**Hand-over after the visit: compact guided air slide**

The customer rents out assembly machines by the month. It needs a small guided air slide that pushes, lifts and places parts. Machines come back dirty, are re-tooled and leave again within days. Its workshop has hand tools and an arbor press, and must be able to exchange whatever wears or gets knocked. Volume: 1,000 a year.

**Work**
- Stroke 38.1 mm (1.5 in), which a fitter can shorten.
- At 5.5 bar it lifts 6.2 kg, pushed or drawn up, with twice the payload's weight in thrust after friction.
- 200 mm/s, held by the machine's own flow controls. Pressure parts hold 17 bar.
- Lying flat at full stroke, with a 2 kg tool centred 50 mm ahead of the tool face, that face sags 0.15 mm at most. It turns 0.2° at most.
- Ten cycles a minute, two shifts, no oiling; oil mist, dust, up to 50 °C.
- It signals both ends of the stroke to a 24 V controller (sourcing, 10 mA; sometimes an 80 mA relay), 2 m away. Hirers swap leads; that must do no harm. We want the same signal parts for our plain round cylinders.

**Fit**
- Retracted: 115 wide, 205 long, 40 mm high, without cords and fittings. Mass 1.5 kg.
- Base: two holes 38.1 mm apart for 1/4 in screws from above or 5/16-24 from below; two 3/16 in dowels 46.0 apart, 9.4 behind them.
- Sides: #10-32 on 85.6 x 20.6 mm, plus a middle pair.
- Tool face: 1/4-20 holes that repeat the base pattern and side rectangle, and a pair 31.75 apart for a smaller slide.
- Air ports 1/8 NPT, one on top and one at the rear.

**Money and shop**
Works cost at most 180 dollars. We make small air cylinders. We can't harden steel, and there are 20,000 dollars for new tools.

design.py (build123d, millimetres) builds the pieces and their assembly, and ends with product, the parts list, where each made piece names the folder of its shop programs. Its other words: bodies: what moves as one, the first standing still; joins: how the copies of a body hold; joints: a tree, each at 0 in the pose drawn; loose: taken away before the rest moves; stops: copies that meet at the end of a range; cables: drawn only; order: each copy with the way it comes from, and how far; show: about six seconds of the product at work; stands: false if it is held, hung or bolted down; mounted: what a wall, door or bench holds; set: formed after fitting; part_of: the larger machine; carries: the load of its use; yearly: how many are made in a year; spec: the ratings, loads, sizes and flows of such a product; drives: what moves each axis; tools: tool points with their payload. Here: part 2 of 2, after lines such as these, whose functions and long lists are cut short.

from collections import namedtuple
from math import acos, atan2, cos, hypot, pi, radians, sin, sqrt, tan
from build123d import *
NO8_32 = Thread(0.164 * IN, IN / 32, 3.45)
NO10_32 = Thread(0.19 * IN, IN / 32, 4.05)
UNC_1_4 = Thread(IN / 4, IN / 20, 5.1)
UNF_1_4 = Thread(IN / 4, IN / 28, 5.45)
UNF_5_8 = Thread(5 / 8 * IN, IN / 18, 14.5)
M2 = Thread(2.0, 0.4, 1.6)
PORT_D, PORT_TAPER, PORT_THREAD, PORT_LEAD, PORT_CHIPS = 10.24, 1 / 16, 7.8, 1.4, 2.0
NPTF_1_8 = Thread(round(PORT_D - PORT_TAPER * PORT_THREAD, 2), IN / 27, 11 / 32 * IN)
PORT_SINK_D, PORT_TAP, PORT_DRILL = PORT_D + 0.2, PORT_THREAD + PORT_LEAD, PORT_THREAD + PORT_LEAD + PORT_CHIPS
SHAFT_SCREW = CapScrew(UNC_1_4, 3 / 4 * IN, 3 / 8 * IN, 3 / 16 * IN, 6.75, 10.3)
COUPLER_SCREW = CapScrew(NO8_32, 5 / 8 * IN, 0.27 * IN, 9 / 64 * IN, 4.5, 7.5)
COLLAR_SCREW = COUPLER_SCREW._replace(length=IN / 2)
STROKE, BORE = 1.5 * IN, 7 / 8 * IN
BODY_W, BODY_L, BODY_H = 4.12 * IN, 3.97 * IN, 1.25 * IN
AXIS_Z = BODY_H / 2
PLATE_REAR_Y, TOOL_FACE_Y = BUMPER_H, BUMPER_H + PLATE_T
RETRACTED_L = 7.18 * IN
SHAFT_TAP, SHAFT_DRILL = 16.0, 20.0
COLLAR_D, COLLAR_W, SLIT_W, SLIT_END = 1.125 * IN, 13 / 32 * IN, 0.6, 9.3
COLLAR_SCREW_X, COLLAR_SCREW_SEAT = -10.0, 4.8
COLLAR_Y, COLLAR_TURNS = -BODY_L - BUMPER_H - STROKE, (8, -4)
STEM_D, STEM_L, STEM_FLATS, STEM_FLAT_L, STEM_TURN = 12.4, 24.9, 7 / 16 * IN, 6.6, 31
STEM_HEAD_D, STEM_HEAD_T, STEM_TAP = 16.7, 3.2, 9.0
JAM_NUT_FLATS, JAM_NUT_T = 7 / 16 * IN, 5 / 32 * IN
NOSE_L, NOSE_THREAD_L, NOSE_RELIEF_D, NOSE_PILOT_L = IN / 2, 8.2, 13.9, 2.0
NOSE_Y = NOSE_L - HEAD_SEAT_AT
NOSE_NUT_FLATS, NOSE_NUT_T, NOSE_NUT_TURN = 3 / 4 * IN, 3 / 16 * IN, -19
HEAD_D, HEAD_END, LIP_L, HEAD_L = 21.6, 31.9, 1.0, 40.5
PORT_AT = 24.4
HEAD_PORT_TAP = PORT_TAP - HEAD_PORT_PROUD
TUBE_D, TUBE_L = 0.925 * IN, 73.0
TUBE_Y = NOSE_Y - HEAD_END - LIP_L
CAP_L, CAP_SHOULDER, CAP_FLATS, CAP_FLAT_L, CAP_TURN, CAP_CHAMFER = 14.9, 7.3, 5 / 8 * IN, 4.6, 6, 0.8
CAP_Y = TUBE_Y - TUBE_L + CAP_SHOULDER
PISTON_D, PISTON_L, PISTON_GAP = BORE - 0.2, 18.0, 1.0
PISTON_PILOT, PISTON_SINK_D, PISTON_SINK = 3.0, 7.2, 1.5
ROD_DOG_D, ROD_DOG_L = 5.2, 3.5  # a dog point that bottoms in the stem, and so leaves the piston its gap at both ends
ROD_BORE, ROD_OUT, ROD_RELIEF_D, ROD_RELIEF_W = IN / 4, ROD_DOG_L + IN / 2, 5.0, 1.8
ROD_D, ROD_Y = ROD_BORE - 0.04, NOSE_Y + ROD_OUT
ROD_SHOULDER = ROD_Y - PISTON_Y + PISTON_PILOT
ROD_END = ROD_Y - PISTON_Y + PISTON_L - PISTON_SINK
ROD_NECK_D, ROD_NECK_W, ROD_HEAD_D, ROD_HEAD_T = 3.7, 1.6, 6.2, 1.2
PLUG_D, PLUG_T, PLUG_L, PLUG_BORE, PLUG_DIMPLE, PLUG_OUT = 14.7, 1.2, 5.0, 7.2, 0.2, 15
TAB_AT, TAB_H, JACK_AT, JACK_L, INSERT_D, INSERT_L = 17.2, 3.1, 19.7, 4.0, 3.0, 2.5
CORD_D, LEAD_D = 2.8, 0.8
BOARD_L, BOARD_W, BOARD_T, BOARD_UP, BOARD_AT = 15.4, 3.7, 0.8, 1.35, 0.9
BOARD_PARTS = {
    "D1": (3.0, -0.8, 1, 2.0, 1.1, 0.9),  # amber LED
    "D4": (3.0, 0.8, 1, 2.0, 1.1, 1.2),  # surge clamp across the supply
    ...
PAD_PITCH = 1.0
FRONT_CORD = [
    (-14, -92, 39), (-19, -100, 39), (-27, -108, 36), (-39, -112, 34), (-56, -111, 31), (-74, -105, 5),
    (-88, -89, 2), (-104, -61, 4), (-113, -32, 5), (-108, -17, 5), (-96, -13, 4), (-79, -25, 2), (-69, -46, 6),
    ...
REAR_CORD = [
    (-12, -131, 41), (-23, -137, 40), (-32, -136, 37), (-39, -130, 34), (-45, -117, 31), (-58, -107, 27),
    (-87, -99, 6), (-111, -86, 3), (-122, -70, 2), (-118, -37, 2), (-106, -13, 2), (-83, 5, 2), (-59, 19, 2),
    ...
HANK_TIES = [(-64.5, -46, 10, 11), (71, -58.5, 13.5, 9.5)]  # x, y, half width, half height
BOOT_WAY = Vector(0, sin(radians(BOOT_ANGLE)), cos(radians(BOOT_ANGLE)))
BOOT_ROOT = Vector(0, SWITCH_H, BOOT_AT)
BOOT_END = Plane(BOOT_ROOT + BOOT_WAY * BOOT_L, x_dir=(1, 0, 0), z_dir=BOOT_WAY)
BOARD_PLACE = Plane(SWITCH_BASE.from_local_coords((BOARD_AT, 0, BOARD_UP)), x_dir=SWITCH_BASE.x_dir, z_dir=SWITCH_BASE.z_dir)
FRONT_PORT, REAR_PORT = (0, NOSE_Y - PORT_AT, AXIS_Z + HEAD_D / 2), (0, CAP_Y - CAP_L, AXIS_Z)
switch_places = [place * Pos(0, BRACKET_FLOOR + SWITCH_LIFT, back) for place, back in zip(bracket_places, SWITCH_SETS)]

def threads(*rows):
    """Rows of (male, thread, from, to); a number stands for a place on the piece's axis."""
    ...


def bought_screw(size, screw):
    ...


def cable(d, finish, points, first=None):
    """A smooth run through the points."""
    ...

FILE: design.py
def switch_cables(place, lying):
    """One switch's cord, with its three leads at the board and at the free end."""
    at = lambda p: (place * Pos(p)).position
    root, mouth = at(BOOT_ROOT), at(BOOT_END.origin + BOOT_WAY * 0.8)
    end = Vector(lying[-1])
    way = (end - Vector(lying[-2])).normalized()
    aside = way.cross(Vector(0, 0, 1)).normalized()
    runs = [cable(CORD_D, "black rubber", [root, mouth, *lying], (mouth - root).normalized())]
    for k, colour in ((1, "#8a4b22"), (0, "#1f4fa8"), (-1, "black")):  # plus, 0 V, output
        pad = BOARD_PLACE.from_local_coords((BOARD_PARTS["J1"][0] + 0.7, k * PAD_PITCH, BOARD_T + LEAD_D / 2))
        runs.append(cable(LEAD_D, f"{colour} plastic", [at(pad), at(BOOT_ROOT + Vector(k * LEAD_D, 0, 0))]))
        stripped = [end + way * out - aside * bow + aside * k * spread for out, bow, spread in ((0, 0, 0.9), (14, 4, 1.2), (27, 14, 1.8), (30, 17, 2.2))]
        runs += [cable(LEAD_D, f"{colour} plastic", stripped[:3]), cable(0.5, "copper", stripped[2:])]
    return runs


def hank_tie(x, y, wide, high):
    """Twine round a hank's waist, with its two loose ends."""
    turn = [(x + wide * sin(radians(a)), y + a / 180 - 1, high + 0.8 + high * cos(radians(a))) for a in range(0, 361, 45)]
    top = 2 * high + 1.5
    return cable(1.6, "white fabric", [(x - 4, y + 14, top), (x - 7, y + 5, top + 1), *turn, (x + 9, y - 5, top)])


def put(*copies, way=(0, 1, 0), travel=40):
    return {"put": list(copies), "from": list(way), "travel": travel}


def numbered(name, count):
    return [f"{name}-{k + 1}" for k in range(count)]


def switch_steps(k):
    """One switch is built aside: its cord goes through the boot and is soldered on, and the resin grips leads and jacket. It slides into the banded bracket."""
    up = tuple((switch_places[k - 1] * Pos(0, 1, 0)).position - switch_places[k - 1].position)
    down = tuple(-v for v in up)
    return [
        {"group": f"switch {k}", "steps": [
            {"put": [f"Switch housing-{k}"]}, put(f"Insert-{k}", way=down, travel=10), put(f"Switch board-{k}", way=down, travel=10),
            {"put": [f"Potting-{k}"], "in_place": "poured"}]},
        {"group": f"bracket {k}", "steps": [
            {"put": [f"Switch bracket-{k}"]}, put(f"Clamp band-{k}", f"Clamp worm-{k}", way=up, travel=6)]},
        put(f"@bracket {k}", way=BACK, travel=80), put(f"@switch {k}", way=BACK, travel=30), put(f"Jack screw-{k}", way=up, travel=10)]


BACK = (0, -1, 0)
UNPLUGGED = {"front plug": PLUG_OUT, "rear plug": PLUG_OUT}
ANODISED, BRIGHT, STAINLESS = "#948c78 anodised aluminium", "aluminium", "stainless steel"
BEARING = "PTFE-lined sleeve bearing 1/2 x 7/8 x 1-1/4 in, compensated bore"
CLAMP = "miniature worm-drive band clamp, 5 mm band, for 16 to 25 mm"
PRESSURE, MOST_PRESSURE = 5.5, 17
PUSH, PULL = (round(PRESSURE / 10 * pi / 4 * (BORE ** 2 - rod ** 2)) for rod in (0, ROD_D))  # newtons, before the seals take about a tenth and the four wipers about 4
PAYLOAD, SPEED, AIR_BORE = 6.2, 200, 1.4  # kg, lifted with twice its weight; mm a second; the passage that this speed needs at 0.2 bar of loss

product = {
    "name": "Guided pneumatic slide, 7/8 in bore x 1.5 in stroke",
    "yearly": 1000,
    "pieces": {
        "Body": {"folder": "body", "material": "aluminium 6061-T6", "finish": ANODISED},
        "Tool plate": {"folder": "tool_plate", "material": "aluminium 6061-T6", "finish": ANODISED},
        "Guide shaft": {"folder": "guide_shaft", "material": "hardened shaft steel", "finish": STAINLESS, "threads": threads((False, UNC_1_4, 0, SHAFT_TAP))},
        "Bumper": {"folder": "bumper", "material": "TPU", "finish": "black plastic"},
        "Coupler flange": {"folder": "coupler_flange", "material": "aluminium 6061-T6", "finish": BRIGHT},
        "Coupler stem": {"folder": "coupler_stem", "material": "stainless steel 303", "finish": STAINLESS, "threads": threads((False, UNF_1_4, STEM_L, STEM_L - STEM_TAP))},
        "Front head": {"folder": "front_head", "material": "aluminium 6061-T6", "finish": BRIGHT,
                       "threads": threads((True, UNF_5_8, 0, NOSE_THREAD_L), (False, NPTF_1_8, (0, HEAD_D / 2, PORT_AT), (0, HEAD_D / 2 - HEAD_PORT_TAP, PORT_AT)))},
        "Rear cap": {"folder": "rear_cap", "material": "aluminium 6061-T6", "finish": BRIGHT, "threads": threads((False, NPTF_1_8, CAP_L, CAP_L - PORT_TAP))},
        "Cylinder tube": {"folder": "cylinder_tube", "material": "stainless steel 304", "finish": STAINLESS, "set": True},
        # The rod is of 304, since the usual 303 does not bear forming
        "Piston rod": {"folder": "piston_rod", "material": "stainless steel 304", "finish": STAINLESS, "set": True,
                       "threads": threads((True, UNF_1_4, ROD_DOG_L, ROD_OUT - ROD_RELIEF_W), (True, NO10_32, ROD_END, ROD_SHOULDER + ROD_NECK_W))},
        "Piston": {"folder": "piston", "material": "aluminium 6061-T6", "finish": BRIGHT, "threads": threads((False, NO10_32, PISTON_PILOT, PISTON_L - PISTON_SINK))},
        "Switch bracket": {"folder": "switch_bracket", "material": "aluminium 6061-T6", "finish": BRIGHT},
        "Switch housing": {"folder": "switch_housing", "material": "PA6", "finish": "#26282a plastic"},
        "Switch board": {"folder": "switch_board", "material": "FR4", "finish": "green"},
        "Bearing shell": {"bought": BEARING, "material": "aluminium 6061-T6", "finish": BRIGHT},
        "Bearing liner": {"bought": BEARING, "material": "PTFE", "finish": "#a8863c plastic"},
        "Rod bush": {"bought": "oil-filled sintered bronze flanged bush 1/4 x 3/8 x 3/8 in, flange 15/32 x 1/16 in", "material": "sintered bronze", "finish": "bronze"},
        "Rod seal": {"bought": "FKM U-cup seal 1/4 x 3/8 x 1/8 in", "material": "rubber FKM", "finish": "#5a3a2a rubber"},
        "Piston seal": {"bought": "FKM U-cup seal 11/16 x 7/8 x 3/32 in", "material": "rubber FKM", "finish": "#5a3a2a rubber"},
        "Tube seal": {"bought": "ORING 19.5x1.5", "material": "rubber FKM", "finish": "#5a3a2a rubber"},
        "Magnet ring": {"bought": "slit flexible rubber-bonded ferrite magnet ring 21.7 x 18.4 x 6.35, axially oriented, 240 mT, sold unmagnetised", "material": "rubber NBR", "finish": "black rubber", "grams": 2.4},
        "Nose nut": {"bought": "thin hexagon panel nut 5/8-18 UNF", "material": "stainless steel 304", "finish": STAINLESS, "threads": threads((False, UNF_5_8, 0, NOSE_NUT_T))},
        "Jam nut": {"bought": "hexagon jam nut 1/4-28 UNF", "material": "stainless steel 304", "finish": STAINLESS, "threads": threads((False, UNF_1_4, 0, JAM_NUT_T))},
        "Shaft screw": bought_screw("1/4-20 x 3/4 in", SHAFT_SCREW),
        "Coupler screw": bought_screw("#8-32 x 5/8 in", COUPLER_SCREW),
        "Collar": {"bought": "one-piece clamp collar 1/2 x 1-1/8 x 13/32 in, for a #8-32 screw", "material": "stainless steel 303", "finish": STAINLESS,
                   "threads": threads((False, NO8_32, *((COLLAR_SCREW_X, -y, COLLAR_W / 2) for y in (SLIT_W / 2, sqrt(COLLAR_D ** 2 / 4 - COLLAR_SCREW_X ** 2)))))},
        "Collar screw": bought_screw("#8-32 x 1/2 in", COLLAR_SCREW),
        "Port plug": {"bought": "push-in shipping plug for a 1/8 NPT port", "material": "LDPE", "finish": "#d8c020 plastic"},
        "Clamp band": {"bought": CLAMP, "material": "stainless steel 304", "finish": STAINLESS},
        "Clamp worm": {"bought": CLAMP, "material": "stainless steel 304", "finish": STAINLESS},
        "Potting": {"bought": "amber epoxy potting resin", "material": "epoxy resin", "finish": "#c9a42c plastic", "grams": 0.2},
        "Insert": {"bought": "INSERT M2x2.5"},
        "Jack screw": {"bought": "pan head screw M2x4 JIS B1111, with locking patch", "material": "stainless steel 304", "finish": STAINLESS, "threads": threads((True, M2, 0, -JACK_L))},
    },
    "bodies": {
        "frame": ["Body-1"],
        "carriage": ["Tool plate-1", "Coupler flange-1", "Coupler stem-1", "Jam nut-1", "Piston rod-1", "Piston-1", "Magnet ring-1",
                     *(copy for name in ("Guide shaft", "Shaft screw", "Coupler screw", "Collar", "Collar screw", "Piston seal") for copy in numbered(name, 2))],
        "front plug": ["Port plug-1"],
        "rear plug": ["Port plug-2"],
    },
    "joins": [
        *([shell, "Body-1", "press"] for shell in numbered("Bearing shell", 4)),
        *([bumper, "Body-1", "snap"] for bumper in numbered("Bumper", 4)),
        ["Rod bush-1", "Front head-1", "press"],
        ["Cylinder tube-1", "Front head-1", "crimp"],
        ["Cylinder tube-1", "Rear cap-1", "crimp"],
        ["Piston rod-1", "Piston-1", "stake"],
        ["Piston rod-1", "Piston-1", "glue"],  # anaerobic sealant shuts the way along the thread
        ["Nose nut-1", "Front head-1", "glue"],  # medium thread locker, which a spanner undoes
        # A collar, its screw at 3 N m, grips the dry shaft with about 2,500 N; the payload at the throttled 200 mm/s strikes each with about 830.
        *([f"{a}-{k}", f"{b}-{k}", how] for k in (1, 2) for a, b, how in (
            ("Collar", "Guide shaft", "clamp"), ("Clamp band", "Switch bracket", "clamp"), ("Insert", "Switch housing", "press"),
            ("Potting", "Switch housing", "glue"), ("Potting", "Switch board", "glue"))),
        *([band, "Cylinder tube-1", "clamp"] for band in numbered("Clamp band", 2)),
    ],
    "joints": [
        {"name": "stroke", "type": "slide", "on": "frame", "moves": "carriage", "at": [0, 0, AXIS_Z], "axis": [0, 1, 0], "range": [0, STROKE]},
        *({"name": plug, "type": "slide", "on": "frame", "moves": plug, "at": list(port), "axis": list(way), "range": [0, PLUG_OUT], "loose": True}
          for plug, port, way in (("front plug", FRONT_PORT, (0, 0, 1)), ("rear plug", REAR_PORT, BACK)))],
    "stops": [stop for k in (1, 2) for stop in (
        {"joint": "stroke", "at": 0, "between": ["Tool plate-1", f"Bumper-{k}"]}, {"joint": "stroke", "at": STROKE, "between": [f"Collar-{k}", f"Bumper-{k + 2}"]})],
    "drives": [{"joint": "stroke", "by": ["Cylinder tube-1", "Piston-1"], "rated": PULL, "peak": PUSH, "speed": SPEED, "brake": False}],
    "tools": [{"on": "Tool plate-1", "at": [0, TOOL_FACE_Y, AXIS_Z], "payload_kg": PAYLOAD}],
    # Air: 5.5 bar from the machine's 5/2 valve; the rear port extends, the front port retracts. The slide has no cushions, and must not run
    # unthrottled: the fitter screws a piloted check valve from the box into each port and a meter-out flow control into each valve, starts with both controls shut, and opens them to 200 mm/s at most
    # (0.19 s a stroke, 0.14 J at a stop). The machine's stop button dumps the air only as far as the check valves: the slide stays under pressure until they are vented by hand. The machine's guard covers the gaps that close at the bumpers.
    # 24 V DC, 16 mA a switch when on, from the machine's controller and its fuse: brown is plus, blue 0 V, black the PNP output to a 10 mA input; it gives up to 100 mA.
    # A switch bears swapped leads, a shorted output and a coil's kick.
    # Switch 1 (extended): front cord, left hank. Switch 2 (retracted): rear cord, right hank. The slide has no electric motor, brake or fan.
    "cables": [*switch_cables(switch_places[0], FRONT_CORD), *switch_cables(switch_places[1], REAR_CORD), *(hank_tie(*tie) for tie in HANK_TIES)],
    "order": [
        {"group": "piston", "steps": [
            {"put": ["Piston-1"]}, put("Magnet ring-1", way=BACK, travel=20), put("Piston seal-1", travel=10), put("Piston seal-2", way=BACK, travel=10)]},
        {"group": "head", "steps": [{"put": ["Front head-1"]}, put("Rod seal-1", travel=20), put("Rod bush-1", travel=20), put("Tube seal-1", way=BACK, travel=10)]},
        {"group": "cap", "steps": [{"put": ["Rear cap-1"]}, put("Tube seal-2", travel=10)]},
        # The rod goes in from the nose, thin tail first, and meets the seal from its heel: the 1/4-28 thread passes neither bush nor seal.
        # The piston is screwed on, staked and magnetised, and its pole is checked, before the tube is rolled shut.
        {"group": "cylinder", "steps": [
            {"put": ["@head"]}, put("Piston rod-1", travel=110), put("@piston", way=BACK, travel=25), put("Cylinder tube-1", way=BACK, travel=70), put("@cap", way=BACK, travel=20)]},
        {"put": ["Body-1"]},
        *(put(f"Bearing shell-{k}", f"Bearing liner-{k}", way=(0, way, 0)) for k, way in ((1, 1), (2, 1), (3, -1), (4, -1))),
        put("Bumper-1", "Bumper-2", travel=10),
        put("Bumper-3", "Bumper-4", way=BACK, travel=10),
        put("@cylinder", way=BACK, travel=90),
        put("Nose nut-1"),
        put("Jam nut-1"),
        {"group": "coupler", "steps": [{"put": ["Coupler flange-1"]}, put("Coupler stem-1", travel=30)]},
        put("@coupler", travel=30),  # with the rod drawn out and held by its flats, the stem runs home on the dog point, and the nut locks it
        # The shafts go in singly, and the bearings align them. Their screws are tightened last, with the plate on its bumpers and each shaft held by its collar.
        put("Guide shaft-1", travel=175),
        put("Guide shaft-2", travel=175),
        *(step for k, turn in zip((1, 2), COLLAR_TURNS) for step in (
            put(f"Collar-{k}", way=BACK, travel=25), put(f"Collar screw-{k}", way=(-sin(radians(turn)), 0, cos(radians(turn))), travel=20))),
        put("Tool plate-1", travel=10),
        put(*numbered("Shaft screw", 2), travel=30),
        put(*numbered("Coupler screw", 2), travel=25),
        *switch_steps(1),
        *switch_steps(2),
        put("Port plug-1", way=(0, 0, 1), travel=PLUG_OUT),
        put("Port plug-2", way=BACK, travel=PLUG_OUT),
    ],
    "show": [{"move": UNPLUGGED, "seconds": 0.6}, *(
        {"move": {"stroke": end}, "seconds": seconds} for end in (STROKE, 0, STROKE, 0) for seconds in (0.8, 0.5))],
    "stands": False,
    "mounted": ["Body-1"],
    "part_of": "assembly machine",
    "carries": [{"on": ["Tool plate-1"], "newtons": round(9.81 * PAYLOAD)}],
    "spec": {
        "size": [BODY_W, RETRACTED_L, None],
        "grams": 1300,
        "volts": 24,
        "mates": [["Front head-1", "1/8 NPT"], ["Rear cap-1", "1/8 NPT"], ["Body-1", "5/16-24"], ["Tool plate-1", "1/4-20"]],
        "work": [{"drive": "stroke", "by": "fluid", "out": "stroke", "travel": STROKE, "newtons": PULL, "rated": PUSH}],
        "loads": [{"joint": "stroke", "newtons": PUSH}, {"in": "Cylinder tube-1", "bar": MOST_PRESSURE}],
        "flows": [
            {"of": "air", "bar": PRESSURE, "in": [0, NOSE_Y - PORT_AT, AXIS_Z + HEAD_D / 2 - PLUG_L - 1], "out": [0, TUBE_Y - TUBE_L / 3, AXIS_Z + BORE / 3], "open": UNPLUGGED, "bore": AIR_BORE},
            {"of": "air", "bar": PRESSURE, "in": [0, CAP_Y - CAP_L + PORT_THREAD, AXIS_Z], "out": [0, CAP_Y + PISTON_GAP / 2, AXIS_Z], "open": UNPLUGGED, "bore": AIR_BORE}],
    },
}
